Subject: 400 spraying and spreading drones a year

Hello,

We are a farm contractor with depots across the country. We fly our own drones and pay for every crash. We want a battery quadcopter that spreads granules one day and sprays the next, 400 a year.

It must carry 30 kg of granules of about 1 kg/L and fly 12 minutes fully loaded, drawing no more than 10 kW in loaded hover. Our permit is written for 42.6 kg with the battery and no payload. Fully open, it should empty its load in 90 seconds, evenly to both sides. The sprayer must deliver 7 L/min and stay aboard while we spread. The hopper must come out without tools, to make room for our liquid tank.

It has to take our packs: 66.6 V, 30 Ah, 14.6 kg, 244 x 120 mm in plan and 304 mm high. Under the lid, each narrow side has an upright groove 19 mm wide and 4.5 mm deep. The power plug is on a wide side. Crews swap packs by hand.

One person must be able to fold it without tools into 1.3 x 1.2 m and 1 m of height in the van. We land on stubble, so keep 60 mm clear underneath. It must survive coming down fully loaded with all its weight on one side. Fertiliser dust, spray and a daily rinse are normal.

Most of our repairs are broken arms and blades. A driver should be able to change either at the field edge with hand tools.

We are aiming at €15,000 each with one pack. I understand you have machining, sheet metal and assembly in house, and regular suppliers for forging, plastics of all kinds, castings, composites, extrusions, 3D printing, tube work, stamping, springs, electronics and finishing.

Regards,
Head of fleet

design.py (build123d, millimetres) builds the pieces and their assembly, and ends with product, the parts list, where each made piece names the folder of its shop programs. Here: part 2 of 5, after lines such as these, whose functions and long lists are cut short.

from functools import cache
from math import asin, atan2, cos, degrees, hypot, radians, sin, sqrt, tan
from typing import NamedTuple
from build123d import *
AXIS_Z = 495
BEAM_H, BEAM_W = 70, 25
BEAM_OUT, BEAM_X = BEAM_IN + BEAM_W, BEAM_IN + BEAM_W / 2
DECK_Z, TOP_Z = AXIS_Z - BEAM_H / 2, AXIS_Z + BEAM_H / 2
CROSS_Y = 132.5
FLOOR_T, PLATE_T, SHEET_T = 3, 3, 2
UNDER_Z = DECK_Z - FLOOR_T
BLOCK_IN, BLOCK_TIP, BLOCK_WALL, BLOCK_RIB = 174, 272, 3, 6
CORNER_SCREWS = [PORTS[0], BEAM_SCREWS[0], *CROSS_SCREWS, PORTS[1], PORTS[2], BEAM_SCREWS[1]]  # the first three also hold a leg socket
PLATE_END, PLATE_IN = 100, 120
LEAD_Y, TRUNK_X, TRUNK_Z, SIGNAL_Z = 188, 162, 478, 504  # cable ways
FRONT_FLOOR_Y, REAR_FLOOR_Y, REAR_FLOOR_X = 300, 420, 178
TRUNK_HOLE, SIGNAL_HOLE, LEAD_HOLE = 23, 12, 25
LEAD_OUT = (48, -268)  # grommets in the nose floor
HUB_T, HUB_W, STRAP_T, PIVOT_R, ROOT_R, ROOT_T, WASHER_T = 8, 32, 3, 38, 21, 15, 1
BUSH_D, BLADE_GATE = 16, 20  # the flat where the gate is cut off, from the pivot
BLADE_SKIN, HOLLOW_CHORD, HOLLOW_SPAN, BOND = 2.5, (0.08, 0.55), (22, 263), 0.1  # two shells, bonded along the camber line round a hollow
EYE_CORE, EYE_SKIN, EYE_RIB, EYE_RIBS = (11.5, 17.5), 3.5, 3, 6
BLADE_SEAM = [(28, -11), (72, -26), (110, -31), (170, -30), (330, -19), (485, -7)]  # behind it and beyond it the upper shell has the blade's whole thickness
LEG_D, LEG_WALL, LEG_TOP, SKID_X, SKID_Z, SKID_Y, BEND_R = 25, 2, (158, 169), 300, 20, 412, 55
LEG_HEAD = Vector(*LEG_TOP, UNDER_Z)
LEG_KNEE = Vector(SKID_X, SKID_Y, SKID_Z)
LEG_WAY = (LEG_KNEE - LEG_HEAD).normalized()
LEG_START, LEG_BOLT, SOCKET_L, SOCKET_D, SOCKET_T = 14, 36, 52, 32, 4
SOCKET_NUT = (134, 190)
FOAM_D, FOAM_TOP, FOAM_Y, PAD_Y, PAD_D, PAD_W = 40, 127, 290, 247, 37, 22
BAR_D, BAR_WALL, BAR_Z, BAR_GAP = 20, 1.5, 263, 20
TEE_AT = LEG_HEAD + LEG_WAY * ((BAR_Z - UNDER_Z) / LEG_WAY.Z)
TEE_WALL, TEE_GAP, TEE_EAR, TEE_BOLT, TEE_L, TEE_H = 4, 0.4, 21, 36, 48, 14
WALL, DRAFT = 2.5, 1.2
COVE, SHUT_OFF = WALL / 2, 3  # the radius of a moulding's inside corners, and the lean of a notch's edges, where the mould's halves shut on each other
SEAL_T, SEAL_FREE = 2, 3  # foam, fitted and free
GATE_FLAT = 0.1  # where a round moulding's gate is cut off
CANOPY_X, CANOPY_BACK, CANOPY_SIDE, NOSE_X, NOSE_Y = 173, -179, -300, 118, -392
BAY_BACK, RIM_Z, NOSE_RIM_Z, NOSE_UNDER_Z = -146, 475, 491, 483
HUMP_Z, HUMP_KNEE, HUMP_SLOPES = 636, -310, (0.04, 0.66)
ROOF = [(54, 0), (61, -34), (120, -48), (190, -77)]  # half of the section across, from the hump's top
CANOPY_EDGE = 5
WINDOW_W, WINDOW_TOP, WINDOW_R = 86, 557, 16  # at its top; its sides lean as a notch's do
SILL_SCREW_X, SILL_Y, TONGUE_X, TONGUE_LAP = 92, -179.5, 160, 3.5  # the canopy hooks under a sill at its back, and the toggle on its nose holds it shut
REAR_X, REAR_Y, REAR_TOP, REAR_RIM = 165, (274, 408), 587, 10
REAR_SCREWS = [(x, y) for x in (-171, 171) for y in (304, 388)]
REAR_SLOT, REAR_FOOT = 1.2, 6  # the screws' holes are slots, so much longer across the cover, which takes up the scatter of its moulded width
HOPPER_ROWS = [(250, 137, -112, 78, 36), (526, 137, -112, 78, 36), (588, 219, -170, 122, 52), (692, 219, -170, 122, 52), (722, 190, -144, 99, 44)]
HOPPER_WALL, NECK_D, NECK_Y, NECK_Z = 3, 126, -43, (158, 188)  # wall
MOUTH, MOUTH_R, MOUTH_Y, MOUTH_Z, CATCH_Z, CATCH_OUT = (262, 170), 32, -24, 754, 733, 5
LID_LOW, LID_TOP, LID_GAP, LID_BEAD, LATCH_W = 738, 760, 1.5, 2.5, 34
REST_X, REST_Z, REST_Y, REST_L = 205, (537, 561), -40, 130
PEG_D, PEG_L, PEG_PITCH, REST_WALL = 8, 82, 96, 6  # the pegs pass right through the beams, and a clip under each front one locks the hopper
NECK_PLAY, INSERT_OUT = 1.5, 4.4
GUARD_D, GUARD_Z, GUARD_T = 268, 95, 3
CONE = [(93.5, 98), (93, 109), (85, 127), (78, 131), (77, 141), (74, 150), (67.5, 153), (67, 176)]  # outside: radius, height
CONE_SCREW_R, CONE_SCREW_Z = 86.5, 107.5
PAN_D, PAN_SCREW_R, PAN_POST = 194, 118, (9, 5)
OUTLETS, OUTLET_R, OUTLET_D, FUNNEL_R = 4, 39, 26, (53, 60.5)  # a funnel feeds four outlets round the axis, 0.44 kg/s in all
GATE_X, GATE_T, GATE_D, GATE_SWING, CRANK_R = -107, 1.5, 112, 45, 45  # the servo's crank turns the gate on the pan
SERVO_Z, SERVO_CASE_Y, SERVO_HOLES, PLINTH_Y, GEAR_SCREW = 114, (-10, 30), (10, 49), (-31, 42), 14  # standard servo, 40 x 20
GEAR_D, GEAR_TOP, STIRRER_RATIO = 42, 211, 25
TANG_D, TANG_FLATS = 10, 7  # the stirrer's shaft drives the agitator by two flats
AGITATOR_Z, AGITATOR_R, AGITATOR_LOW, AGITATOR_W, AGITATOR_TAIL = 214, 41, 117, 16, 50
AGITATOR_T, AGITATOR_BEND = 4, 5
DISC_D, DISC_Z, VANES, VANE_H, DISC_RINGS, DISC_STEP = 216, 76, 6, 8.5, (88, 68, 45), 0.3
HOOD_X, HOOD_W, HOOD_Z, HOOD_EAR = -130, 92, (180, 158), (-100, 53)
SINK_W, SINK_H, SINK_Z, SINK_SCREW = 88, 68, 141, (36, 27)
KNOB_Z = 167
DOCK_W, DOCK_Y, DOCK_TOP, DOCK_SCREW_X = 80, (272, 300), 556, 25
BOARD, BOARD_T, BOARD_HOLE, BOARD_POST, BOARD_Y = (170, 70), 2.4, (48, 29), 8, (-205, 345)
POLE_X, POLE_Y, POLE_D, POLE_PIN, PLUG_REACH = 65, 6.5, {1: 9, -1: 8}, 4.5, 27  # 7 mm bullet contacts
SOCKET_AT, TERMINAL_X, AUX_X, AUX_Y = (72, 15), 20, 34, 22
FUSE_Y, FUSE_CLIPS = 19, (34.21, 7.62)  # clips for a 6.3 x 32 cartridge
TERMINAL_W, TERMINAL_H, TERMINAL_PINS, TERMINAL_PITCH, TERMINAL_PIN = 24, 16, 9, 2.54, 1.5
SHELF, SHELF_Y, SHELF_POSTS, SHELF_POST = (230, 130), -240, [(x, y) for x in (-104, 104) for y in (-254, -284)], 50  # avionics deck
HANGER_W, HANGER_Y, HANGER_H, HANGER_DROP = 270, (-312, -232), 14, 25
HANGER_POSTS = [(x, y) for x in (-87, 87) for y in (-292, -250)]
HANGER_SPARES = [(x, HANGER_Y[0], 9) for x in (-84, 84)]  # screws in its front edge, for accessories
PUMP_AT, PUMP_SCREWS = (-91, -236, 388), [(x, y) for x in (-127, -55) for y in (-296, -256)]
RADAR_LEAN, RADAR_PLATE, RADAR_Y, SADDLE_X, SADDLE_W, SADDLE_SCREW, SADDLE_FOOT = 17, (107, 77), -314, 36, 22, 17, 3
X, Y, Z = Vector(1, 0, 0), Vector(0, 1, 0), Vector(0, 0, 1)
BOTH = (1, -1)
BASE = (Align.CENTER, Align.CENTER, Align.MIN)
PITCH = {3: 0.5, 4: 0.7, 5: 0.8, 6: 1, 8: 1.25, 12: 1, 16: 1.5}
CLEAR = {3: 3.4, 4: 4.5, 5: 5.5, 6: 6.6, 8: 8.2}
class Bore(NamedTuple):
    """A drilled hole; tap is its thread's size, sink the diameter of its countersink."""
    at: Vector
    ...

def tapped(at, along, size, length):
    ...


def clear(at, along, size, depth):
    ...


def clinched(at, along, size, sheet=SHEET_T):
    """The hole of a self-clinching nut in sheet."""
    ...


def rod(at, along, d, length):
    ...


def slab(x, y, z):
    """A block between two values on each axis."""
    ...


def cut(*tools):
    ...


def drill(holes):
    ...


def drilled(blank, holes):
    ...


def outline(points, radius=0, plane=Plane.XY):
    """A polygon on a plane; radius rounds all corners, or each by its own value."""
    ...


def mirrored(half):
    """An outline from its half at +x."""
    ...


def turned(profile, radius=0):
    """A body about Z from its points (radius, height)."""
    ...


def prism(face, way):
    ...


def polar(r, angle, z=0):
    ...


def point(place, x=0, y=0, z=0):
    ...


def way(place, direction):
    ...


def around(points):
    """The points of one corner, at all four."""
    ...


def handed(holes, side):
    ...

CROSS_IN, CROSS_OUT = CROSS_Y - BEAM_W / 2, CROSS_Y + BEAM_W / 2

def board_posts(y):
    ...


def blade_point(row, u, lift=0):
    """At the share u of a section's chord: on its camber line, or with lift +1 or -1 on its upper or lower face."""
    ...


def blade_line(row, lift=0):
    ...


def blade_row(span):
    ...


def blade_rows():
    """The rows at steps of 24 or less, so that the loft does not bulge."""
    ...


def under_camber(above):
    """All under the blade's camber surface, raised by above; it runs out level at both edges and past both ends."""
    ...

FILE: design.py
def blade_cores():
    """The hollow in the shank and the inner blade, and the pockets between the eye's ribs; all have draft from the camber line."""
    (first, last), (front, back), (inner, outer), deep = HOLLOW_SPAN, HOLLOW_CHORD, EYE_CORE, ROOT_T / 2 - EYE_SKIN
    levels = []
    for span, skin in ((first, BLADE_SKIN + 1.5), *[(row[0], BLADE_SKIN) for row in blade_rows() if first < row[0] <= last]):
        row = blade_row(span)
        shares = [front + 0.01, 0.18, 0.3, 0.42, back - 0.01]
        upper, lower = ([blade_point(row, u, lift) - Z * lift * skin for u in shares] for lift in BOTH)
        levels.append(Wire.make_polygon([blade_point(row, front), *upper, blade_point(row, back), *lower[::-1]]))
    pockets = turned([(inner, 0), (inner + 0.2, deep), (outer - 0.2, deep), (outer, 0), (outer - 0.2, -deep), (inner + 0.2, -deep)])
    rib = prism(outline(mirrored([(EYE_RIB / 2 + 0.2, -deep - 1), (EYE_RIB / 2, 0), (EYE_RIB / 2 + 0.2, deep + 1)]), plane=Plane.YZ), X * ROOT_R)
    return [Solid.make_loft(levels, ruled=True), *pockets.cut(*[Rot(0, 0, k * 360 / EYE_RIBS) * rib for k in range(EYE_RIBS)]).solids()]


def lower_shell_room(grow):
    (first, _), (last, _) = BLADE_SEAM[0], BLADE_SEAM[-1]
    plan = [(-60, 60), (-60, -60), (first, -60), *BLADE_SEAM, (last, 60)]
    return under_camber(grow) & prism(outline(inset(plan, -2 * grow), plane=Plane.XY.offset(-60)), Z * 120)


@cache
def whole_blade():
    sections = []
    for row in blade_rows():
        upper, lower = (blade_line(row, lift) for lift in BOTH)
        sections.append(Wire([Edge.make_spline(upper, parameters=list(range(7))), Edge.make_line(upper[-1], lower[-1]),
                              Edge.make_spline(lower[::-1], parameters=list(range(7))), Edge.make_line(lower[0], upper[0])]))
    with BuildPart() as piece:
        add(Solid.make_loft(sections))
        add(turned([(0, -ROOT_T / 2), (ROOT_R - 0.2, -ROOT_T / 2), (ROOT_R, 0), (ROOT_R - 0.2, ROOT_T / 2), (0, ROOT_T / 2)]))
        cut(rod(Z * -ROOT_T, Z, BUSH_D - 0.04, 2 * ROOT_T))
        cut(Solid.make_cone(HUB_W / 2 + 0.5, HUB_W / 2 + 6, 3, Plane.XY.offset(ROOT_T / 2)))  # the washer's seat
        cut(prism(outline([(-ROOT_R, -ROOT_T), (0.2 - BLADE_GATE, -ROOT_T), (-BLADE_GATE, 0), (0.2 - BLADE_GATE, ROOT_T), (-ROOT_R, ROOT_T)], plane=Plane.XZ.offset(10)), Y * 20))
        cut(*blade_cores())
    return piece.part


def make_blade_ccw():
    """The upper shell, with the whole trailing edge and tip. Each shell hangs on the bush by its own half of the eye, so the bond bears only shear."""
    with BuildPart() as piece:
        add(whole_blade())
        cut(lower_shell_room(BOND / 2))
    return piece.part


def make_lower_shell_ccw():
    with BuildPart() as piece:
        add(whole_blade())
        add(lower_shell_room(-BOND / 2), mode=Mode.INTERSECT)
    return piece.part


def make_blade_cw():
    with BuildPart() as piece:
        add(mirror(make_blade_ccw(), Plane.XZ, mode=Mode.PRIVATE))
    return piece.part


def make_lower_shell_cw():
    with BuildPart() as piece:
        add(mirror(make_lower_shell_ccw(), Plane.XZ, mode=Mode.PRIVATE))
    return piece.part


# ---------------------------------------------------------------- landing gear
def leg_point(height):
    return LEG_HEAD + LEG_WAY * ((height - UNDER_Z) / LEG_WAY.Z)


def other_end(v):
    return Vector(v.X, -v.Y, v.Z)


LEG_SIDE = LEG_WAY.cross(Y).normalized()  # square to the hoop's plane


def hoop_holes():
    at = LEG_HEAD + LEG_WAY * LEG_BOLT + LEG_SIDE * LEG_D / 2
    return [Bore(p, -LEG_SIDE, 4.2, LEG_D + 3) for p in (at, other_end(at))]


def sleeve_on(points, d, bore):
    with BuildPart() as tube:
        with BuildLine() as path:
            FilletPolyline(*points, radius=BEND_R)
        with BuildSketch(Plane(origin=points[0], z_dir=points[1] - points[0])):
            Circle(d / 2)
            Circle(bore / 2, mode=Mode.SUBTRACT)
        sweep(path=path.line)
    return tube.part


def make_landing_hoop():
    top = LEG_HEAD + LEG_WAY * LEG_START
    with BuildPart() as hoop:
        add(sleeve_on([top, LEG_KNEE, other_end(LEG_KNEE), other_end(top)], LEG_D, LEG_D - 2 * LEG_WALL))
        drill(hoop_holes())
    return hoop.part


def make_foam_elbow():
    return sleeve_on([leg_point(FOAM_TOP), LEG_KNEE, Vector(SKID_X, FOAM_Y, SKID_Z)], FOAM_D, LEG_D - 1)


def make_skid_pad():
    bore, r, half = LEG_D / 2 - 0.3, PAD_D / 2, PAD_W / 2
    with BuildPart() as pad:
        add(turned([(bore, -half), (r - 2, -half), (r - 0.2, 2 - half), (r, 0), (r - 0.2, half - 2), (r - 2, half), (bore, half)]))
    return pad.part


SOCKET_SCREWS = [*CORNER_SCREWS[:3], SOCKET_NUT]


def socket_frame(side):
    """From the socket's own frame, Z down the leg and X along its bolt, to the rear corner on that side."""
    flip = lambda v: Vector(side * v.X, v.Y, v.Z)
    return Location(Plane(flip(LEG_HEAD), flip(LEG_SIDE), flip(LEG_WAY)))


def socket_holes(side):
    back = socket_frame(side).inverse()
    return [*[clear(point(back, side * x, y, UNDER_Z), way(back, -Z), 4, SOCKET_T + 3) for x, y in SOCKET_SCREWS], Bore(Vector(SOCKET_D / 2 + 1, 0, LEG_BOLT), -X, 4.2, SOCKET_D + 5)]


def socket_body(side):
    back, bore = socket_frame(side).inverse(), LEG_D / 2 + 0.1
    plan = [(140, 124), (195, 131), (207, 160), (178, 194), (148, 200), (125, 198)]
    with BuildPart() as socket:
        add(prism(back * outline([(side * x, y) for x, y in plan], 6, Plane.XY.offset(UNDER_Z)), Z * SOCKET_T / -LEG_WAY.Z))
        add(rod(Z * -15, Z, SOCKET_D, SOCKET_L + 15))
        add(prism(outline([(-4.5, -15), (4.5, -15), (4.5, LEG_BOLT + 6), (-4.5, LEG_BOLT + 6)], plane=Plane.YZ.offset(-SOCKET_D / 2 - 1)), X * (SOCKET_D + 2)))
        cut(back * slab((-300, 300), (0, 300), (UNDER_Z, UNDER_Z + 50)))
        cut(turned([(0, -20), (bore, -20), (bore, LEG_START - 3), (bore - 1.3, LEG_START - 2), (bore - 1.3, LEG_START), (bore, LEG_START), (bore, SOCKET_L - 0.7), (bore + 0.7, SOCKET_L), (0, SOCKET_L)]))
    return socket.part


def leg_socket(side):
    return drilled(socket_body(side), socket_holes(side))


def make_leg_socket_a():
    return leg_socket(1)


def make_leg_socket_b():
    return leg_socket(-1)


BAR_L = 2 * (TEE_AT.X - BAR_GAP)
TEE_LEG = Vector(-LEG_WAY.X, hypot(LEG_WAY.Y, LEG_WAY.Z))  # the leg in a tee's frame, whose X runs in along the crossbar
TEE_EAR_AT = Vector(-TEE_LEG.Y, TEE_LEG.X) * TEE_EAR
TEE_EAR_W, TEE_EAR_T, TEE_BOSS = 22, 5, BAR_D / 2 + TEE_WALL + 0.5


def crossbar_holes():
    return [Bore(Vector(s * (TEE_AT.X - TEE_BOLT), 0, BAR_D / 2), -Z, 4.2, BAR_D + 3) for s in BOTH]


def make_crossbar():
    with BuildPart() as bar:
        add(rod(X * -BAR_L / 2, X, BAR_D, BAR_L))
        cut(rod(X * -BAR_L / 2, X, BAR_D - 2 * BAR_WALL, BAR_L))
        drill(crossbar_holes())
    return bar.part


def tee_tubes(hand):
    leg = Vector(TEE_LEG.X, hand * TEE_LEG.Y)
    return [rod(leg * -30, leg, LEG_D, 60), rod((0, 0, 0), X, BAR_D, TEE_L)]


def tee_half(hand):
    leg, ear = (Vector(v.X, hand * v.Y) for v in (TEE_LEG, TEE_EAR_AT))
    across = ear.normalized()
    corners = [leg * s * TEE_H + across * t for s, t in ((1, 30), (1, -18), (-1, -18), (-1, 30))]
    with BuildPart() as collar:
        add(rod(leg * -20, leg, LEG_D + 2 * TEE_WALL, 40))
        extrude(outline([(p.X, p.Y) for p in corners]), 20, taper=1, mode=Mode.INTERSECT)
    with BuildPart() as spout:
        add(rod((0, 0, 0), X, BAR_D + 2 * TEE_WALL, TEE_L + 2))
        extrude(outline([(-5, -20), (TEE_L, -20), (TEE_L, 20), (-5, 20)]), 20, taper=1, mode=Mode.INTERSECT)
    with BuildPart() as half:
        add([collar.part, spout.part])
        tab = [leg * s * TEE_EAR_W / 2 + across * t for s, t in ((1, 10), (1, TEE_EAR + 6), (-1, TEE_EAR + 6), (-1, 10))]
        extrude(outline([(p.X, p.Y) for p in tab], [0, 5, 5, 0]), TEE_EAR_T, taper=1)
        with Locations((TEE_BOLT, 0)):
            Cone(5.5, 4.8, TEE_BOSS, align=BASE)
        cut(slab((-60, 60), (-60, 60), (-20, TEE_GAP)), *tee_tubes(hand))
        drill([clear(p, Z, 4, 20) for p in (ear, X * TEE_BOLT)])
    return half.part


def make_tee_half_a():
    return tee_half(1)


def make_tee_half_b():
    return tee_half(-1)


# ---------------------------------------------------------------- covers
def inset(points, by):
    """A convex outline, anticlockwise, with each side moved in."""
    moved = []
    for a, b, c in zip([points[-1], *points], points, [*points[1:], points[0]]):
        m, n = (Z.cross(Vector(*q) - Vector(*p)).normalized() for p, q in ((a, b), (b, c)))
        corner = Vector(*b) + (m + n) * (by / (1 + m.dot(n)))
        moved.append((corner.X, corner.Y))
    return moved


def drafted(points, radii, low, high, by=0, datum=None, lean=DRAFT):
    """A body over a rounded outline that leans in as it rises; it has the outline's size, less by, at the height datum."""
    datum = low if datum is None else datum
    levels = []
    for z in (low, high):
        step = by + (z - datum) * tan(radians(lean))
        levels.append(outline(inset(points, step), [max(r - step, 1) for r in radii], Plane.XY.offset(z)).outer_wire())
    return Solid.make_loft(levels, ruled=True)


def notch(x, y, datum, low, high, lean=SHUT_OFF):
    """A block that has these sizes at the height datum, and leans in on all sides as it rises."""
    (x0, x1), (y0, y1) = sorted(x), sorted(y)
    levels = [outline(inset([(x0, y0), (x1, y0), (x1, y1), (x0, y1)], (z - datum) * tan(radians(lean))), plane=Plane.XY.offset(z)).outer_wire() for z in (low, high)]
    return Solid.make_loft(levels, ruled=True)


def bay_plan(back):
    return mirrored([(NOSE_X, NOSE_Y), (CANOPY_X, CANOPY_SIDE), (CANOPY_X, back)])


BAY_RADII = [30, 45, 8, 8, 45, 30]


def below(level, nose_level, lift=0):
    """All under a face that is level along the bay and rises toward the nose."""
    slope = (nose_level - level) / (CANOPY_SIDE - NOSE_Y)
    side = [(0, level + lift), (CANOPY_SIDE, level + lift), (NOSE_Y - 100, nose_level + 100 * slope + lift), (NOSE_Y - 100, 300), (0, 300)]
    return prism(outline(side, plane=Plane.YZ.offset(-300)), X * 600)


def hump_height(y):
    back, front = HUMP_SLOPES
    ahead = HUMP_KNEE - y
    return HUMP_Z - back * (CANOPY_BACK - y) - (front - back) * (ahead + hypot(ahead, 14)) / 2


def roof(by):
    """All under the canopy's roof, or under its inside."""
    (x0, z0), (x1, z1), (x2, z2), (x3, z3) = ROOF
    half = [(x3, -200), (x3, z3 - 1.08 * by), (x2, z2 - 1.05 * by), (x1 - 0.9 * by, z1 - by), (x0 - 0.85 * by, z0 - by)]
    radii = [0, 0, 350 - by, 14 + by, 24 - by]
    across = outline(mirrored(half), radii + radii[::-1], Plane.XZ).outer_wire()
    stations = range(CANOPY_BACK + 9, NOSE_Y - 20, -13)
    thicker = lambda y: by * (hypot(1, hump_height(y + 0.5) - hump_height(y - 0.5)) - 1)
    return Solid.make_loft([Pos(0, y, hump_height(y) - thicker(y)) * across for y in stations])


@cache
def canopy_body(by):
    with BuildPart() as body:
        add(drafted(bay_plan(CANOPY_BACK), BAY_RADII, DECK_Z - by, 660, by, RIM_Z))
        add(roof(by), mode=Mode.INTERSECT)
        sides = [f for f in body.faces() if abs(f.normal_at().Z) < 0.05]
        tops = [f for f in body.faces() if f.normal_at().Z > 0.05]
        fillet([e for f in sides for e in f.edges() if any(e in top.edges() for top in tops)], CANOPY_EDGE - by)
    return body.part


NOSE_WALL = Plane(origin=(0, NOSE_Y, RIM_Z), x_dir=X, z_dir=(0, -cos(radians(DRAFT)), sin(radians(DRAFT))))


def window_face(grow, low):
    half = [(WINDOW_W / 2 + grow + (WINDOW_TOP + grow - low) * tan(radians(SHUT_OFF)), low - RIM_Z), (WINDOW_W / 2 + grow, WINDOW_TOP - RIM_Z + grow)]
    return outline(mirrored(half), [0, WINDOW_R + grow, WINDOW_R + grow, 0])


TONGUE_Z = TOP_Z - 0.2 - WALL


def canopy_notches():
    """Openings in the skirt: the window, and the back, where the motor leads come in at the sides."""
    low, front = DECK_Z - 5, -LEAD_Y - 17.5
    back = [(front, low), (0, low), (0, TONGUE_Z), (front + (TONGUE_Z - low) * tan(radians(SHUT_OFF)), TONGUE_Z)]
    openings = [prism(NOSE_WALL.offset(-WALL - 1) * window_face(0, low), -Y * 15), prism(outline(back, [0, 0, 0, 3], Plane.YZ.offset(-BEAM_OUT)), X * 2 * BEAM_OUT)]
    bound = notch((-CANOPY_X - 6, CANOPY_X + 6), (NOSE_Y - 4, CANOPY_BACK + 9), RIM_Z, low, WINDOW_TOP + 5)
    return [opening & bound for opening in openings]


def canopy_tongue():
    """It tucks under the sill."""
    return drafted(mirrored([(TONGUE_X, CANOPY_BACK - 8), (TONGUE_X, SILL_Y + TONGUE_LAP)]), [3] * 4, TONGUE_Z - 1, TONGUE_Z + WALL)


def make_canopy():
    with BuildPart() as canopy:
        add([canopy_body(0), canopy_tongue()])
        cut(canopy_body(WALL))
        cut(below(RIM_Z, NOSE_RIM_Z), *canopy_notches())
    return canopy.part


SILL_SCREWS = [(s * SILL_SCREW_X, -CROSS_Y) for s in BOTH]


def make_bay_sill():
    """It roofs the bay between the cross beam and the canopy."""
    with BuildPart() as sill:
        extrude(outline(mirrored([(BLOCK_IN - 1, SILL_Y), (BLOCK_IN - 1, -CROSS_OUT - 1), (PLATE_IN - 1, -CROSS_OUT - 1), (PLATE_IN - 1, -CROSS_IN - 2)]), 2), SHEET_T)
        drill([clear((x, y, 0), Z, 4, SHEET_T) for x, y in SILL_SCREWS])
    return sill.part


WINDOW_LOW = NOSE_RIM_Z + 0.5


def window_steps():
    """The pane's flange behind the canopy's wall, and its raised frame."""
    return [extrude(Pos(0, 0, -WALL - 2) * window_face(5, WINDOW_LOW), 2, mode=Mode.PRIVATE), extrude(Pos(0, 0, -WALL) * window_face(-0.2, WINDOW_LOW), WALL + 1.5, taper=1, mode=Mode.PRIVATE)]


def window_room():
    return extrude(Pos(0, 0, -WALL - 2) * window_face(-3, WINDOW_LOW + 3), WALL + 0.5, taper=2, mode=Mode.PRIVATE)


def make_nose_window():
    with BuildPart() as window:
        add(window_steps())
        cut(window_room())
        extrude(Pos(0, 0, 1.5) * window_face(-9, WINDOW_LOW + 8), 1, dir=-Z, taper=20, mode=Mode.SUBTRACT)
        extrude(outline(mirrored([(18, WINDOW_LOW - RIM_Z + 0.3), (18, WINDOW_LOW - RIM_Z + 3.3)]), plane=Plane.XY.offset(1.4)), 3, taper=1)  # lip for the latch
    return window.part


NOSE_SLOPE = degrees(atan2(NOSE_UNDER_Z - DECK_Z, CANOPY_SIDE - NOSE_Y))
CHIN = Pos(0, CANOPY_SIDE, DECK_Z) * Rot(-NOSE_SLOPE, 0, 0)  # the tray's sloping underside
CAMERA_SCREWS, LATCH_SCREWS = [(s * 12, -38) for s in BOTH], [(s * 15, -66) for s in BOTH]
CHIN_DIMPLES = [(s * x, y) for s in BOTH for x, y in ((55, -66), (95, -62))]


@cache
def tray_body(by):
    with BuildPart() as body:
        add(drafted(bay_plan(BAY_BACK), BAY_RADII, DECK_Z - 5, NOSE_RIM_Z + 10 + by, by + 0.4, RIM_Z, -DRAFT))
        cut(below(DECK_Z, NOSE_UNDER_Z, by))
        if by:
            floors = [f for f in body.faces() if f.normal_at().Z < -0.5]
            fillet([e for f in floors for e in f.edges() if sum(e in floor.edges() for floor in floors) == 1], COVE)
    return body.part

def tray_notches():
    sill = DECK_Z + 7
    return [notch((s * (TRUNK_X - 13), s * (TRUNK_X + 20)), (BAY_BACK - 12, BAY_BACK + 2), sill, sill, RIM_Z + 5, -SHUT_OFF) for s in BOTH]


def tray_holes():
    return [*[clear((x, y, DECK_Z), Z, 3, WALL) for x, y in board_posts(BOARD_Y[0]) + SHELF_POSTS],
            *[Bore(Vector(s * x, -y, DECK_Z), Z, 11, WALL) for x, y in [SOCKET_NUT] for s in BOTH],
            *[Bore(Vector(x, y, DECK_Z), Z, 4, WALL) for x, y in HANGER_POSTS],
            *[Bore(Vector(s * LEAD_OUT[0], LEAD_OUT[1], DECK_Z), Z, 22, WALL) for s in BOTH]]


def chin_holes():
    return [clear(point(CHIN, x, y), way(CHIN, Z), 3, WALL + 2) for x, y in CAMERA_SCREWS + LATCH_SCREWS]


def tray_moulding():
    with BuildPart() as tray:
        add(tray_body(0))
        add(below(RIM_Z, NOSE_RIM_Z, -SEAL_T), mode=Mode.INTERSECT)
        cut(tray_body(WALL), *tray_notches())
        with BuildSketch(CHIN * Plane.XY), Locations(*CHIN_DIMPLES):
            SlotOverall(15, 8)
        extrude(amount=0.7, taper=25, mode=Mode.SUBTRACT)
        drill(tray_holes())
    return tray.part


def make_nose_tray():
    return drilled(tray_moulding(), chin_holes())


def make_canopy_seal():
    """On the tray's rim, from one notch at the back round the nose to the other."""
    with BuildPart() as seal:
        add(drafted(bay_plan(BAY_BACK), BAY_RADII, DECK_Z, NOSE_RIM_Z + 5, 0.3, lean=0))
        cut(drafted(bay_plan(BAY_BACK), BAY_RADII, DECK_Z, NOSE_RIM_Z + 5, 3.3, lean=0), below(RIM_Z, NOSE_RIM_Z, -SEAL_T), slab((-200, 200), (BAY_BACK - 13, 0), (0, 600)))
        add(below(RIM_Z, NOSE_RIM_Z, SEAL_FREE - SEAL_T), mode=Mode.INTERSECT)
    return seal.part


def foam_plug(half, deep, heights, slits):
    """It fills a notch and closes round the leads, which run along Y; slits are (height, width, opening)."""
    return unit([slab((-half, half), (-deep / 2, deep / 2), heights)], [slab((-w / 2, w / 2), (-deep, deep), (z - h / 2, z + h / 2)) for z, w, h in slits])


def make_trunk_plug():
    return foam_plug(14, 14, (DECK_Z + 6.5, SIGNAL_Z + 11), [(TRUNK_Z, 14, 6.4), (SIGNAL_Z, 12, 4)])


def make_side_plug():
    """Z from a front corner block's wall toward the canopy."""
    return unit([rounded((-16.5, 16.5), (RIM_Z - AXIS_Z, TONGUE_Z + 0.7 - AXIS_Z), (0, 5), 3)], [rod((0, 0, 0), Z, LEAD_HOLE - 3, 5), rod((0, 0, 0), Z, LEAD_HOLE + 3, 0.8)])


REAR_LOW = DECK_Z + SEAL_T
REAR_PLAN = mirrored([(REAR_X, REAR_Y[0]), (REAR_X, REAR_Y[1])])
REAR_FLANGE = mirrored([(REAR_X + REAR_RIM + 1, REAR_Y[0] + 8), (REAR_X + REAR_RIM + 1, REAR_Y[1] + REAR_RIM)])
REAR_NOTCH_X, REAR_NOTCH_Y, REAR_NOTCH_Z = 134, REAR_Y[0] + 19, SIGNAL_Z + 10


def dock_recess(by):
    """Where the battery's socket and plug stand outside the cover."""
    return drafted(mirrored([(DOCK_W / 2 + 1, REAR_Y[0] - 30), (DOCK_W / 2 + 1, DOCK_Y[1] + 1)]), [3] * 4, DECK_Z - 5, REAR_TOP + 5, -by, REAR_LOW, -DRAFT)


@cache
def rear_body(by):
    with BuildPart() as body:
        add(drafted(REAR_PLAN, [22, 28, 28, 22], REAR_LOW - by, REAR_TOP - by, by, REAR_LOW))
        fillet(body.edges().group_by(Axis.Z)[-1], 14 - by)
        cut(dock_recess(by))
        fillet([e for e in body.edges(Select.NEW) if e.center().Z > REAR_LOW + 1], COVE + WALL - by)
    return body.part


def rear_flange():
    return drafted(REAR_FLANGE, [4, 12, 12, 4], REAR_LOW, REAR_LOW + WALL) - dock_recess(0)


def rear_notches():
    """Openings for the leads, behind the battery's socket and at the corners; foam plugs fill them."""
    dock, low = TERMINAL_X + 13.5, REAR_LOW - 5
    return [notch((-dock, dock), (DOCK_Y[1] - 2, DOCK_Y[1] + 8), REAR_LOW, low, REAR_LOW + 26),
            *[notch((s * REAR_NOTCH_X, s * (REAR_FLOOR_X + 4)), (REAR_Y[0] - 6, REAR_NOTCH_Y), REAR_LOW, low, REAR_NOTCH_Z) for s in BOTH]]


def make_rear_cover():
    with BuildPart() as cover:
        add([rear_body(0), rear_flange()])
        cut(rear_body(WALL))
        cut(*rear_notches())
        top = [e for e in cover.edges().filter_by_position(Axis.Z, REAR_LOW + WALL - 0.01, REAR_LOW + WALL + 0.01)]
        fillet([e for e in top if rear_body(0).distance_to(e @ 0.5) < 0.01], COVE)
        with BuildSketch(Plane.XY.offset(REAR_LOW)), Locations(*REAR_SCREWS):  # feet, which set the seal's squeeze
            SlotCenterToCenter(REAR_SLOT, REAR_FOOT + 0.4)
        extrude(amount=-SEAL_T, taper=5)
        with BuildSketch(Plane.XY.offset(DECK_Z)), Locations(*REAR_SCREWS):
            SlotCenterToCenter(REAR_SLOT, CLEAR[3])
        extrude(amount=SEAL_T + WALL, mode=Mode.SUBTRACT)
    return cover.part


def make_rear_seal():
    dock = lambda grow: outline(mirrored([(DOCK_W / 2 + grow, 0), (DOCK_W / 2 + grow, DOCK_Y[1] + grow)]))
    room = REAR_FOOT / 2 + 0.3
    with BuildPart() as seal:
        extrude(outline(mirrored([(REAR_X + REAR_RIM + 1, REAR_Y[0] - 1), (REAR_X + REAR_RIM + 1, REAR_Y[1] + REAR_RIM)]), [4, 12, 12, 4]) - dock(0.3), SEAL_FREE)
        extrude(outline(mirrored([(REAR_X - 5, REAR_Y[0] + 7), (REAR_X - 5, REAR_Y[1] - 5)]), [4, 22, 22, 4]) - dock(6.5), SEAL_FREE, mode=Mode.SUBTRACT)
        cut(*[slab((s * (x - room - REAR_SLOT / 2), s * REAR_FLOOR_X), (y - room, y + room), (0, SEAL_FREE)) for x, y in REAR_SCREWS if x > 0 for s in BOTH])
    return seal.part


PLUG_X, NOZZLE_LEAD_Z = 150, AXIS_Z + 7


def make_dock_plug():
    """On the back of the battery's socket, round its shelf."""
    return unit([slab((-TERMINAL_X - 14, TERMINAL_X + 14), (DOCK_Y[1], DOCK_Y[1] + 5), (DECK_Z + SEAL_FREE, REAR_LOW + 27))], [dock_shelf()])


def make_rear_plug():
    return foam_plug(PLUG_X - REAR_NOTCH_X + 0.5, 20, (DECK_Z + SEAL_FREE, REAR_NOTCH_Z + 1), [(TRUNK_Z, 15, 6.4), (AXIS_Z - 3, 15, 6.4), (NOZZLE_LEAD_Z, 5, 4.4)])


# ---------------------------------------------------------------- hopper
def hopper_ring(row, by):
    """A level section: an octagon with round corners, as sixteen edges, the front's first."""
    z, x, front, back, corner = row
    half = [(x - corner, front), (x, front + corner), (x, back - corner), (x - corner, back)]
    points = [Vector(*p, z) for p in inset(mirrored(half), by)]
    reach = (34 - by) * tan(radians(22.5))
    edges = []
    for a, b, c in zip([points[-1], *points], points, [*points[1:], points[0]]):
        come, go = (b - a).normalized(), (c - b).normalized()
        edges += [Edge.make_line(a + come * reach, b - come * reach), Edge.make_tangent_arc(b - come * reach, come, b + go * reach)]
    return Wire(edges)


def neck_ring(z, r):
    marks = [a + s for a in range(-90, 270, 45) for s in (-15, 15)] + [255]
    at = lambda angle: polar(r, angle, z) + Y * NECK_Y
    return Wire([Edge.make_three_point_arc(at(a), at((a + b) / 2), at(b)) for a, b in zip(marks, marks[1:])])


def mouth_plan(grow):
    return mirrored([(MOUTH[0] / 2 + grow, MOUTH_Y - MOUTH[1] / 2 - grow), (MOUTH[0] / 2 + grow, MOUTH_Y + MOUTH[1] / 2 + grow)])


def hopper_body(by, past=0):
    """The outside, or with by the room inside; past runs both necks on beyond where they are cut."""
    lifts = [0.42, 0.45, 0.45, -0.42, -1]  # each crease moves along its bisector
    rows = [(row[0] + by * lift, *row[1:]) for row, lift in zip(HOPPER_ROWS, lifts)]
    necks = [neck_ring(z, NECK_D / 2 - by) for z in (NECK_Z[0] - past, NECK_Z[1] + 0.5 * by)]
    with BuildPart() as body:
        add(Solid.make_loft([*necks, *[hopper_ring(row, by * (0.42 if row is rows[-1] else 1)) for row in rows]], ruled=True), clean=False)
        creases = [e for e in body.edges() if any(abs(e.position_at(0).Z - row[0]) + abs(e.position_at(1).Z - row[0]) < 0.01 for row in rows[2:])]
        fillet(creases, 20 - by)
        extrude(outline(mouth_plan(-by), MOUTH_R - by, Plane.XY.offset(rows[-1][0] - 5)), MOUTH_Z + past - rows[-1][0] + 5)
        fillet([e for e in body.edges().filter_by_position(Axis.Z, rows[-1][0] - 0.01, rows[-1][0] + 0.01) if abs(e.center().X) < MOUTH[0] / 2 + 1 and abs(e.center().Y - MOUTH_Y) < MOUTH[1] / 2 + 1], 3 + by)
        if not by:  # a catch for each latch
            add(slab((-25, 25), (MOUTH_Y - MOUTH[1] / 2 - CATCH_OUT, MOUTH_Y + MOUTH[1] / 2 + CATCH_OUT), (CATCH_Z, CATCH_Z + 3.5)))
    return body.part


SHOULDER = Vector(HOPPER_ROWS[2][1] - HOPPER_ROWS[1][1], 0, HOPPER_ROWS[2][0] - HOPPER_ROWS[1][0]).normalized()
SHOULDER_IN = Vector(-SHOULDER.Z, 0, SHOULDER.X)
NECK_WAYS = [X, -X]  # the spreader hooks over a screw head behind its drive box, and the knob locks it opposite


def on_shoulder(z, y=0):
    return Vector(HOPPER_ROWS[1][1], y, HOPPER_ROWS[1][0]) + SHOULDER * ((z - HOPPER_ROWS[1][0]) / SHOULDER.Z)


REST_SCREWS = [on_shoulder(554, REST_Y + s * 25) for s in BOTH]


def hopper_holes():
    return [*[h for side in BOTH for h in handed([clear(p, SHOULDER_IN, 5, HOPPER_WALL + 4) for p in REST_SCREWS], side)],
            *[Bore(w * NECK_D / 2 + Vector(0, NECK_Y, KNOB_Z), -w, 9, HOPPER_WALL + 5) for w in NECK_WAYS]]


def make_hopper():
    with BuildPart() as hopper:
        add(hopper_body(0))
        cut(hopper_body(HOPPER_WALL, 1))
        drill(hopper_holes())
    return hopper.part


@cache
def rest_section():
    low, high = on_shoulder(REST_Z[0] + 2), on_shoulder(REST_Z[1])
    plan = [(low.X, REST_Z[0]), (REST_X, REST_Z[0]), (REST_X, REST_Z[1]), (high.X, high.Z), (low.X, low.Z)]
    thin = REST_WALL - 3  # the two walls that no screw goes into
    room = [(on_shoulder(REST_Z[0]).X, REST_Z[0]), (REST_X + thin, REST_Z[0]), (REST_X + thin, REST_Z[1] + thin), (on_shoulder(REST_Z[1] + thin).X, REST_Z[1] + thin)]
    return outline(plan, [0, 1, 1, 0, 0]) - outline(inset(room, REST_WALL), 1.5)


def rest_holes():
    return [*[tapped(p - Y * REST_Y, -SHOULDER_IN, 5, REST_WALL + 2) for p in REST_SCREWS], *[tapped((BEAM_X, s * PEG_PITCH / 2, REST_Z[0]), Z, 6, REST_WALL + 2) for s in BOTH]]


def make_hopper_rest():
    with BuildPart() as rest:
        add(prism(Plane.XZ.offset(REST_L / 2) * rest_section(), Y * REST_L))
        drill(rest_holes())
    return rest.part


PEG_SPACER, PEG_THREAD, PEG_CLIP_Z = (20, REST_Z[0] - TOP_Z), 8, -BEAM_H - 1.8
PEG_TOP = PEG_SPACER[1] + PEG_THREAD
PEG_UP = [(2.4, PEG_TOP), (3, PEG_TOP - 0.6), (3, 0), (PEG_D / 2, 0)]
PEG_DOWN = [(1.5, -PEG_L), (PEG_D / 2, 7 - PEG_L)]


def peg_holes():
    return [Bore(Vector(0, PEG_D / 2, PEG_CLIP_Z), -Y, 2.5, PEG_D + 2)]


def make_hopper_peg():
    with BuildPart() as peg:
        add(turned([(0, -PEG_L), *PEG_DOWN, *PEG_UP[::-1], (0, PEG_TOP)]))
        drill(peg_holes())
    return peg.part


def make_peg_clip():  # DIN 11024
    with BuildPart() as clip:
        with BuildLine() as wire:
            FilletPolyline((0, -10), (0, 30), (11, 30), (11, 19), (3.2, 7), (5.2, 0), (3.2, -6), (4.5, -10), radius=3)
        with BuildSketch(Plane(origin=(0, -10, 0), z_dir=Y)):
            Circle(1)
        sweep(path=wire.line)
    return clip.part


LID_OUT = LID_GAP + WALL + 0.8
LID_SINK, LID_PLAY = 3, 1  # the play takes up 1% of the moulded mouth


def lid_body(by):
    top = LID_TOP - by
    with BuildPart() as body:
        add(drafted(mouth_plan(LID_OUT), [MOUTH_R + LID_OUT] * 4, LID_LOW - by, top, by, LID_LOW))
        fillet(body.edges().group_by(Axis.Z)[-1], 4.5 - by)
        cut(drafted(mouth_plan(-9), [MOUTH_R - 9] * 4, top - LID_SINK, top + 1, -by * 0.4, top, -45))
        levels = body.faces().filter_by(Plane.XY).sort_by(Axis.Z)
        fillet(levels[-1].inner_wires()[0].edges(), COVE + WALL - by)
        fillet(body.faces().filter_by(Plane.XY).sort_by(Axis.Z)[-2].edges(), COVE + by)
    return body.part


def lid_ribs():
    """Four ribs that rest on the hopper's rim and centre the lid on it."""
    edge, skirt, top = MOUTH[1] / 2, MOUTH[1] / 2 + LID_GAP + 1.5, LID_TOP - 1.5
    side = [(edge - 5, MOUTH_Z), (edge + LID_PLAY, MOUTH_Z), (edge + LID_PLAY + 0.15, MOUTH_Z - 8), (skirt, LID_LOW + 2), (skirt, top), (edge - 5.2, top)]
    wedge = prism(outline(mirrored([(0.6, LID_LOW), (0.85, LID_TOP)]), plane=Plane.XZ.offset(200)), Y * 400)
    return [Pos(x, 0) * (prism(outline([(MOUTH_Y + s * y, z) for y, z in side], plane=Plane.YZ.offset(-1)), X * 2) & wedge) for x in (-70, 70) for s in BOTH]


def make_hopper_lid():
    with BuildPart() as lid:
        add([lid_body(0), drafted(mouth_plan(LID_OUT + LID_BEAD), [MOUTH_R + LID_OUT + LID_BEAD] * 4, LID_LOW, LID_LOW + WALL)])
        fillet(lid.faces().filter_by(Plane.XY).sort_by(Axis.Z)[1].inner_wires()[0].edges(), COVE)
        cut(lid_body(WALL))
        add(lid_ribs())
    return lid.part


LATCH_ARM, LATCH_WEB, LATCH_BARB, LATCH_STOP = (9.6, 11.6), (752, 753.3), 2.2, (8.2, 758, 761)


def latch_section():
    """Out from the lid's skirt, and up. The arm rocks on a long thin web: pressing the tab in draws the barb from under the hopper's catch, and just past that the tab meets a stop."""
    lean = lambda z: -(z - LID_LOW) * tan(radians(DRAFT))
    tip, barb, (inner, outer), (low, high), (stop, under, over) = CATCH_OUT - LID_OUT - LATCH_BARB, CATCH_Z, LATCH_ARM, LATCH_WEB, LATCH_STOP
    return outline([(tip + 3.4, barb - 5), (tip + 5, barb - 5), (tip + 7, barb - 2.4), (outer - 1.5, barb - 2.4), (outer, barb - 0.9), (outer, 763), (14, 764), (14, 766.5), (outer, 767), (inner, 765), (inner, high),
                    (1.6, high), (1.6, 755), (3.6, under), (stop, under), (stop, over), (1, over), (lean(755), 755), (lean(742), 742), (1.6, 742), (1.6, low), (inner, low), (inner, barb + 1), (inner - 1, barb),
                    (tip, barb), (tip, barb - 1)])


def make_lid_latch():
    with BuildPart() as latch:
        extrude(latch_section(), LATCH_W / 2, taper=0.5)
        mirror(about=Plane.XY)
    return latch.part


# ---------------------------------------------------------------- spreader
GUARD_TOP, HOUSING_COVE = GUARD_Z + GUARD_T, GUARD_T / 2
CONE_COVES = [HOUSING_COVE * inside for inside in (1, 0, 0, 1, 0, 0, 1, 0)]  # at the foot of each step
PAN_Z = GUARD_Z - SHEET_T
PAN_SCREWS = [polar(PAN_SCREW_R, a) for a in (0, 90, 270)]
HOOD_SCREWS = [Vector(HOOD_EAR[0], s * HOOD_EAR[1]) for s in BOTH]
SERVO_SCREWS = [Vector(GATE_X + s * SERVO_HOLES[0] / 2, sum(SERVO_CASE_Y) / 2 + t * SERVO_HOLES[1] / 2) for s in BOTH for t in BOTH]
GEAR_SCREWS = [polar(GEAR_SCREW, a) for a in (45, 135, 225, 315)]
CONE_SCREWS = [polar(CONE_SCREW_R, a) for a in (45, 135, 225, 315)]
LEAD_Z, GROMMET_D, DUCT_Z = 136, 7, 101  # the motor's lead
FUNNEL_Z, LEDGE_Z = GUARD_Z + GATE_T + 0.5, NECK_Z[0] - 0.5
GATE_ARM = 180 - GATE_SWING / 2  # where the shut gate's arm points
CRANK_HALF = degrees(asin(-GATE_X * sin(radians(GATE_SWING / 2)) / CRANK_R)) - GATE_SWING / 2
CRANK_PIN, CRANK_Z = Vector(GATE_X, 0) + polar(CRANK_R, CRANK_HALF), FUNNEL_Z + 1.5


def outlets(turn=0):
    return [polar(OUTLET_R, (k + 0.5) * 360 / OUTLETS + turn) for k in range(OUTLETS)]


def housing_body():
    r = GUARD_D / 2
    return turned([(0, GUARD_Z), (r - 3.2, GUARD_Z), (r - 3, GUARD_Z - 3), (r, GUARD_Z - 3), (r - 0.2, GUARD_TOP - 1.5), (r - 2, GUARD_TOP), *CONE, (0, CONE[-1][1])],
                  [0, HOUSING_COVE, 0, 0, 0, 0, *CONE_COVES, 0])


def housing_throat():
    """The seat of the hopper's neck, and the funnel under it."""
    neck, top = NECK_D / 2 + NECK_PLAY, CONE[-1][1] + 1
    return turned([(0, FUNNEL_Z), (FUNNEL_R[0], FUNNEL_Z), (FUNNEL_R[1], LEDGE_Z), (neck, LEDGE_Z), (neck + 0.3, top), (0, top)], [0, 0, 0, COVE, 0, 0])


def housing_room():
    """The dry room between funnel and cone."""
    return turned([(0, GUARD_Z - 1), (90.6, GUARD_Z - 1), (90, 108.5), (82.5, 125), (75.2, 129), (74, 140.5), (71.5, 148), (65.6, 150.8), (64.8, LEDGE_Z - 3), (FUNNEL_R[1] + 2.1, LEDGE_Z - 3),
                   (FUNNEL_R[0] + WALL, FUNNEL_Z), (0, FUNNEL_Z)], [0, 0, HOUSING_COVE, HOUSING_COVE, 0, 0, HOUSING_COVE, 0, 1.1, 1.1, 0, 0])


def lead_duct(by):
    """A ridged roof over the motor's lead, between two outlets; with by, the room under it."""
    half, low = 5.5 - by, FUNNEL_Z - by
    section = outline([(-half, low), (half, low), (half - 0.2, DUCT_Z + 3.5 - 0.4 * by), (0, DUCT_Z + 8 - 1.3 * by), (0.2 - half, DUCT_Z + 3.5 - 0.4 * by)], plane=Plane.XZ.offset(-15))
    return prism(section, Y * (FUNNEL_R[0] - 13 + 2 * by)) - Solid.make_cone(GEAR_D / 2 + 0.1, GEAR_D / 2 + 0.1 + 25 * tan(radians(SHUT_OFF)), 25, Plane.XY.offset(GUARD_Z - 2))


def plinth(by):
    """The servo's stand under the drive box; with by, the room under it, where the crank swings."""
    back, front = GATE_X - 12, -75 + 3 * by
    with BuildPart() as stand:
        add(drafted([(back, PLINTH_Y[0]), (front, PLINTH_Y[0]), (front, PLINTH_Y[1]), (back, PLINTH_Y[1])], [4] * 4, GUARD_TOP - 1 - 1.2 * by, SERVO_Z - by, by, SERVO_Z, SHUT_OFF))
        if by:
            fillet(stand.edges().group_by(Axis.Z)[-1], COVE)
    return stand.part


def servo_window():
    (y0, y1), front = SERVO_CASE_Y, GATE_X + 10.3
    return drafted([(GATE_X - 15, y0 - 0.3), (front, y0 - 0.3), (front, y1 + 0.3), (GATE_X - 15, y1 + 0.3)], [1] * 4, GUARD_TOP, SERVO_Z + 1, lean=-DRAFT)


def cone_bosses():
    return [Solid.make_cone(4.8, 5.3, 38, Plane(p + Z * GUARD_Z)) for p in CONE_SCREWS]


def cone_pockets():
    return [Solid.make_cone(3.1, 3.4, 25, Plane(p + Z * CONE_SCREW_Z)) for p in CONE_SCREWS]


def housing_cores():
    return [*[clear(p + Z * GUARD_Z, Z, 4, GUARD_T + PAN_POST[1]) for p in PAN_SCREWS + HOOD_SCREWS], *[clear(p + Z * SERVO_Z, -Z, 3, WALL) for p in SERVO_SCREWS],
            *[clear(p + Z * GUARD_Z, Z, 3, CONE_SCREW_Z - GUARD_Z) for p in CONE_SCREWS]]


def housing_holes():
    knob, hook = (w * (CONE[-1][0] + 0.2) + Z * KNOB_Z for w in NECK_WAYS)
    return [clear(knob, -X, 6, 8), Bore(hook, X, 11, 8), Bore(Vector(-CONE[3][0], 0, LEAD_Z), X, GROMMET_D, 6)]


def housing_moulding():
    with BuildPart() as housing:
        add([housing_body(), plinth(0), *[Solid.make_cone(PAN_POST[0] / 2 + 0.1, PAN_POST[0] / 2, PAN_POST[1], Plane(p + Z * GUARD_TOP)) for p in PAN_SCREWS]])
        cut(housing_room().cut(*cone_bosses()))
        cut(housing_throat(), slab((GUARD_D / 2 - GATE_FLAT, GUARD_D), (-10, 10), (0, GUARD_TOP)))
        add(lead_duct(0))
        cut(lead_duct(WALL), plinth(WALL))
        cut(servo_window(), *cone_pockets())
        drill(housing_cores())
    return housing.part


def make_spreader_housing():
    return drilled(housing_moulding(), housing_holes())


def pan_holes():
    return [*[clinched(p, Z, 4) for p in PAN_SCREWS + HOOD_SCREWS], *[clinched(p, Z, 3) for p in CONE_SCREWS]]


def make_spreader_pan():
    with BuildPart() as pan:
        with BuildSketch():
            Circle(PAN_D / 2)
            with Locations((-PAN_SCREW_R / 2, 0)):  # under the drive box
                RectangleRounded(PAN_SCREW_R + 8, HOOD_W, 4)
            for p in PAN_SCREWS + HOOD_SCREWS:
                SlotCenterPoint(tuple(p / 2)[:2], tuple(p)[:2], 18)
            Circle(5, mode=Mode.SUBTRACT)
            with Locations(*outlets()):
                Circle(OUTLET_D / 2, mode=Mode.SUBTRACT)
        extrude(amount=SHEET_T)
        drill([clear(p, Z, 3, SHEET_T) for p in GEAR_SCREWS])
        drill(pan_holes())
    return pan.part


def make_spreader_gate():
    """It turns about the motor's foot; the head of the crank's screw runs in the slot of its arm."""
    near, far = -GATE_X - CRANK_R - 1, CRANK_PIN.length + 1
    with BuildPart() as gate:
        with BuildSketch():
            Circle(GATE_D / 2)
            with Locations(polar(far / 2, GATE_ARM)):
                SlotCenterToCenter(far, 13, rotation=GATE_ARM)
            with Locations(polar((near + far) / 2, GATE_ARM)):
                SlotCenterToCenter(far - near, 5.8, rotation=GATE_ARM, mode=Mode.SUBTRACT)
            Circle(GEAR_D / 2 + 0.2, mode=Mode.SUBTRACT)
            with Locations(*outlets(-GATE_SWING)):
                Circle(OUTLET_D / 2, mode=Mode.SUBTRACT)
        extrude(amount=GATE_T)
    return gate.part


DISC_HUB, SPINDLE_D, SPINDLE_FLAT = 12, 8, 3


def flatted(d, flat, low, high):
    return rod(Z * low, Z, d, high - low) - slab((flat, d), (-d, d), (low, high))


def tang(low, high, play=0):
    half = (TANG_FLATS + play) / 2
    return rod(Z * low, Z, TANG_D + play, high - low) & slab((-half, half), (-TANG_D, TANG_D), (low, high))


def disc_body():
    """Its underside falls in shallow steps to a ring round the screw."""
    r, low = DISC_D / 2, DISC_Z - len(DISC_RINGS) * DISC_STEP
    steps = [p for k, at in enumerate(DISC_RINGS) for p in ((at, DISC_Z - k * DISC_STEP), (at - 0.5, DISC_Z - (k + 1) * DISC_STEP))]
    return turned([(r, DISC_Z), *steps, (18, low), (17.5, low - 3), (15.5, low - 3), (15, DISC_Z), (0, DISC_Z), (0, DISC_Z + DISC_HUB), (7.2, DISC_Z + DISC_HUB), (7.5, DISC_Z + WALL), (r, DISC_Z + WALL)])


def make_spreader_disc():
    with BuildPart() as disc:
        add(disc_body())
        vane = outline([(7, -1.1), (DISC_D / 2 - 1, -1.1), (DISC_D / 2 - 1, 1.1), (7, 1.1)], plane=Plane.XY.offset(DISC_Z + 1))
        for k in range(VANES):
            extrude(Rot(0, 0, 360 / VANES * k) * vane, VANE_H, taper=1)
        cut(flatted(SPINDLE_D + 0.1, SPINDLE_FLAT + 0.05, DISC_Z + WALL, DISC_Z + DISC_HUB + 1), rod(Z * DISC_Z, Z, CLEAR[4], WALL))
    return disc.part


def make_agitator():
    """Its tail stirs the hopper's cone, and its leg sweeps edge on over the outlets."""
    with BuildPart() as bar:
        add(bent([(AGITATOR_R, AGITATOR_LOW - AGITATOR_Z), (AGITATOR_R, AGITATOR_T), (-AGITATOR_TAIL, AGITATOR_T)], AGITATOR_W, AGITATOR_T, AGITATOR_BEND))
        cut(tang(0, AGITATOR_T, 0.2))
    return bar.part


def hood_body(by):
    plan = [(HOOD_X, -HOOD_W / 2), (-40, -HOOD_W / 2), (-40, HOOD_W / 2), (HOOD_X, HOOD_W / 2)]
    slope = (HOOD_Z[1] - HOOD_Z[0]) / (-CONE[-1][0] - HOOD_X)
    top = lambda x: HOOD_Z[0] + slope * (x - HOOD_X) - by * hypot(1, slope)
    with BuildPart() as body:
        add(drafted(plan, [6] * 4, GUARD_TOP - by, HOOD_Z[0] + 5, by, GUARD_TOP))
        cut(prism(outline([(-140, top(-140)), (-30, top(-30)), (-30, 200), (-140, 200)], plane=Plane.XZ.offset(60)), Y * 120))
        if by:
            fillet(body.edges(Select.NEW), COVE)
    return body.part


def hood_ears():
    return [drafted([(p.X - 7, p.Y - 9), (p.X + 7, p.Y - 9), (p.X + 7, p.Y + 9), (p.X - 7, p.Y + 9)], [4] * 4, GUARD_TOP, GUARD_TOP + 3) for p in HOOD_SCREWS]


def hood_saddle():
    """It clears the housing's cone and its coves."""
    (foot, _), *steps, (neck, low) = [(r + 0.4, z + 0.2) for r, z in CONE[:-1]]
    return turned([(0, GUARD_TOP - 2), (foot + 3.5, GUARD_TOP - 2), (foot, GUARD_TOP + HOUSING_COVE), *steps, (neck, low), (neck - 10 * tan(radians(SHUT_OFF)), low + 10), (0, low + 10)], [0, 0, 0, *CONE_COVES[1:], 0])


HOOD_WALL = Location(Plane(origin=(HOOD_X + (SINK_Z - GUARD_TOP) * tan(radians(DRAFT)), 0, SINK_Z), x_dir=-Y, z_dir=(-cos(radians(DRAFT)), 0, sin(radians(DRAFT)))))
SINK_SCREWS = [(s * SINK_SCREW[0], t * SINK_SCREW[1]) for s in BOTH for t in BOTH]
HOOD_SLOPE = degrees(atan2(HOOD_Z[0] - HOOD_Z[1], -CONE[-1][0] - HOOD_X))
HOOD_LEAD = Pos(HOOD_X, -30, HOOD_Z[0]) * Rot(0, HOOD_SLOPE, 0) * Pos(20, 0, 0)


def hood_holes():
    return [*[clear(point(HOOD_WALL, x, y), way(HOOD_WALL, -Z), 3, WALL + 1.2) for x, y in SINK_SCREWS], Bore(HOOD_LEAD.position, way(HOOD_LEAD, -Z), GROMMET_D, WALL + 4)]


def hood_moulding():
    with BuildPart() as hood:
        add([hood_body(0), *hood_ears()])
        cut(hood_body(WALL))
        cut(hood_saddle())
        drill([clear(p + Z * GUARD_TOP, Z, 4, 3) for p in HOOD_SCREWS])
    return hood.part


def make_drive_box():
    return drilled(hood_moulding(), hood_holes())


@cache
def sink_section():
    fins = [(x + dx, z) for x in range(30, -31, -6) for dx, z in ((1.1, 3), (0.8, 10), (-0.8, 10), (-1.1, 3))]
    return outline([(-SINK_W / 2, 0), (SINK_W / 2, 0), (SINK_W / 2, 3), *fins, (-SINK_W / 2, 3)])


def sink_holes():
    return [clear((x, y, 3), -Z, 3, 5) for x, y in SINK_SCREWS]


def make_heat_sink():
    with BuildPart() as sink:
        add(prism(Plane.XZ.offset(SINK_H / 2) * sink_section(), Y * SINK_H))
        drill(sink_holes())
    return sink.part


# ---------------------------------------------------------------- boards and brackets
def make_power_board():
    with BuildPart() as board:
        with BuildSketch():
            RectangleRounded(*BOARD, 4)
            with Locations(*board_posts(0)):
                Circle(1.6, mode=Mode.SUBTRACT)
            with Locations(*around([(POLE_X, SOCKET_AT[1] + s * POLE_Y) for s in BOTH])):
                Circle(POLE_PIN / 2, mode=Mode.SUBTRACT)
            with Locations((TERMINAL_X, 0), (-TERMINAL_X, 0)), GridLocations(TERMINAL_PITCH, TERMINAL_PITCH, TERMINAL_PINS, TERMINAL_PINS):
                Circle(TERMINAL_PIN / 2, mode=Mode.SUBTRACT)
            with Locations((AUX_X, AUX_Y), (-AUX_X, AUX_Y)), GridLocations(0, 5, 1, 2):
                Circle(0.9, mode=Mode.SUBTRACT)
            with Locations(*[(s * (FUSE_CLIPS[0] / 2 - step), FUSE_Y) for s in BOTH for step in (0, FUSE_CLIPS[1])]):
                Circle(1.27, mode=Mode.SUBTRACT)
        extrude(amount=BOARD_T)
    return board.part


def make_avionics_deck():
    with BuildPart() as deck:
        with BuildSketch():
            with Locations((0, SHELF_Y - 22)):
                RectangleRounded(*SHELF, 10)
            with Locations((50, SHELF_Y - 62), (-50, SHELF_Y - 62)):
                SlotOverall(30, 22, rotation=90, mode=Mode.SUBTRACT)
        extrude(amount=SHEET_T)
        drill([clear((x, y, 0), Z, 3, SHEET_T) for x, y in SHELF_POSTS])
    return deck.part


def bent(path, width, thick=SHEET_T, radius=None):
    """A strip of sheet along X whose one face follows path (y, z); the metal lies on its left, and so does each bend's inside."""
    points = [Vector(*p) for p in path]
    lefts = [Z.cross(b - a).normalized() for a, b in zip(points, points[1:])]
    inner = [p + (m + n) * (thick / (1 + m.dot(n))) for p, m, n in zip(points, [lefts[0], *lefts], [*lefts, lefts[-1]])]
    bends, radius = len(path) - 2, radius or thick
    side = outline([(p.X, p.Y) for p in points + inner[::-1]], [0, *[radius + thick] * bends, 0, 0, *[radius] * bends, 0], Plane.YZ.offset(-width / 2))
    return prism(side, X * width)


def hanger_holes():
    return [*[clinched((x, y, 0), Z, 4) for x, y in PUMP_SCREWS], *[tapped(p, Y, 3, SHEET_T + 1.5) for p in HANGER_SPARES]]


def make_pump_hanger():
    with BuildPart() as hanger:
        add(bent([(HANGER_Y[0], HANGER_H), (HANGER_Y[0], 0), (HANGER_Y[1], 0), (HANGER_Y[1], HANGER_H)], HANGER_W))
        extrude(outline(mirrored([(36, HANGER_Y[0] + 16), (36, HANGER_Y[1] - 16)]), 8), SHEET_T, mode=Mode.SUBTRACT)
        drill([clear((x, y, 0), Z, 3, SHEET_T) for x, y in HANGER_POSTS])
        drill(hanger_holes())
    return hanger.part


RADAR_TOP, RADAR_BACK, RADAR_SHELF_W, RADAR_SHELF_T, RADAR_FLANGE = BAR_Z - BAR_D / 2, 34 - TEE_AT.Y, 94, 3, 32
RADAR_DOWN = Vector(0, -sin(radians(RADAR_LEAN)), -cos(radians(RADAR_LEAN)))
RADAR_FACE = Location(Plane(origin=(0, RADAR_Y, RADAR_TOP), x_dir=X, z_dir=RADAR_DOWN.cross(X)))  # the front of the shelf's flange
RADAR_MID, RADAR_SCREWS, SENSOR_SCREWS = -6, [(s * 39, y) for s in BOTH for y in (-12, -25)], [(s * 22, 16) for s in BOTH]
SADDLE_SCREWS = [(s * SADDLE_X, -TEE_AT.Y + t * SADDLE_SCREW) for s in BOTH for t in BOTH]
ALTIMETER_SCREWS = [(s * 20, -TEE_AT.Y + s * 22) for s in BOTH]

def shelf_holes():
    return [*[tapped(point(RADAR_FACE, x, y), way(RADAR_FACE, -Z), 3, RADAR_SHELF_T + 2) for x, y in RADAR_SCREWS], *[tapped((x, y, RADAR_TOP), -Z, 3, RADAR_SHELF_T + 2) for x, y in SADDLE_SCREWS]]


def make_radar_shelf():
    tip = RADAR_FACE.position + RADAR_DOWN * RADAR_FLANGE
    with BuildPart() as shelf:
        add(bent([(RADAR_BACK, RADAR_TOP), (RADAR_Y, RADAR_TOP), (tip.Y, tip.Z)], RADAR_SHELF_W, RADAR_SHELF_T))
        drill([clear((x, y, RADAR_TOP), -Z, 3, RADAR_SHELF_T) for x, y in ALTIMETER_SCREWS])
        drill(shelf_holes())
    return shelf.part


def make_radar_plate():
    with BuildPart() as plate:
        with BuildSketch():
            with Locations((0, RADAR_MID)):
                RectangleRounded(*RADAR_PLATE, 8)
            with Locations(*RADAR_SCREWS, *SENSOR_SCREWS, *[(s * 37, RADAR_MID + t * 32) for s in BOTH for t in BOTH], *[(s * 47, RADAR_MID - 23) for s in BOTH]):
                Circle(CLEAR[3] / 2, mode=Mode.SUBTRACT)
        extrude(amount=SHEET_T)
    return plate.part


@cache
def saddle_section():
    r = BAR_D / 2
    with BuildSketch() as section:
        Circle(r + 2.5)
        add(outline(mirrored([(SADDLE_SCREW + 4, 0.5 - r), (SADDLE_SCREW + 4, SADDLE_FOOT - r), (r + 2.5, SADDLE_FOOT - r), (r + 2.5, 0)])))
        Circle(r, mode=Mode.SUBTRACT)
        add([outline(mirrored([(r, -20), (r, 0)])), outline(mirrored([(30, -20), (30, 0.5 - r)]))], mode=Mode.SUBTRACT)
    return section.sketch.face()


def saddle_holes():
    return [clear((0, s * SADDLE_SCREW, SADDLE_FOOT - BAR_D / 2), -Z, 3, SADDLE_FOOT + 2) for s in BOTH]


def make_radar_saddle():
    with BuildPart() as saddle:
        extrude(Plane.YZ.offset(-SADDLE_W / 2) * saddle_section(), SADDLE_W)
        drill(saddle_holes())
    return saddle.part


# ---------------------------------------------------------------- bought units
def rounded(x, y, z, r):
    (x0, x1), (y0, y1) = sorted(x), sorted(y)
    return prism(outline([(x0, y0), (x1, y0), (x1, y1), (x0, y1)], r, Plane.XY.offset(z[0])), Z * (z[1] - z[0]))


def hexagon(at, along, flats, length):
    return prism(outline([tuple(polar(flats / sqrt(3), a))[:2] for a in range(0, 360, 60)], plane=Plane(origin=Vector(at), z_dir=Vector(along))), Vector(along) * length)


def ring(bore, outside, length):
    with BuildPart() as piece:
        Cylinder(outside / 2, length, align=BASE)
        Cylinder(bore / 2, length, align=BASE, mode=Mode.SUBTRACT)
    return piece.part


def unit(bodies, hollows=()):
    with BuildPart() as piece:
        add(list(bodies))
        if hollows:
            cut(*hollows)
    return piece.part


def female(places, along, size, length):
    """Tapped holes of a bought unit, for product."""
    return [{"male": False, "d": size, "pitch": PITCH[size], "from": tuple(Vector(p)), "to": tuple(Vector(p) + Vector(along) * length)} for p in places]


def male(at, along, size, length):
    return [{**female([at], along, size, length)[0], "male": True}]


def make_cap_screw(d, length):  # ISO 4762
    head, key = {3: (5.5, 2.5), 4: (7, 3), 5: (8.5, 4), 6: (10, 5), 8: (13, 6)}[d]
    return unit([turned([(0, -length), (d / 2 - 0.4, -length), (d / 2, 0.4 - length), (d / 2, 0), (head / 2, 0), (head / 2, 0.9 * d), (head / 2 - 0.1 * d, d), (0, d)])], [hexagon(Z * d, -Z, key, 0.55 * d)])


def make_hook_screw():  # DIN 7984, M6 x 8
    return unit([turned([(0, -8), (2.6, -8), (3, -7.6), (3, 0), (5, 0), (5, 3.6), (4.6, 4), (0, 4)])], [hexagon(Z * 4, -Z, 4, 3)])


def make_button_screw(d, length):  # ISO 7380
    head, key = {3: (5.7, 2), 4: (7.6, 2.5), 5: (9.5, 3), 6: (10.5, 4)}[d]
    high = 0.55 * d
    return unit([turned([(0, -length), (d / 2 - 0.4, -length), (d / 2, 0.4 - length), (d / 2, 0), (head / 2, 0), (head / 2, 0.15 * high), (0.42 * head, 0.55 * high), (0.26 * head, high), (0, high)])], [hexagon(Z * high, -Z, key, 0.6 * high)])
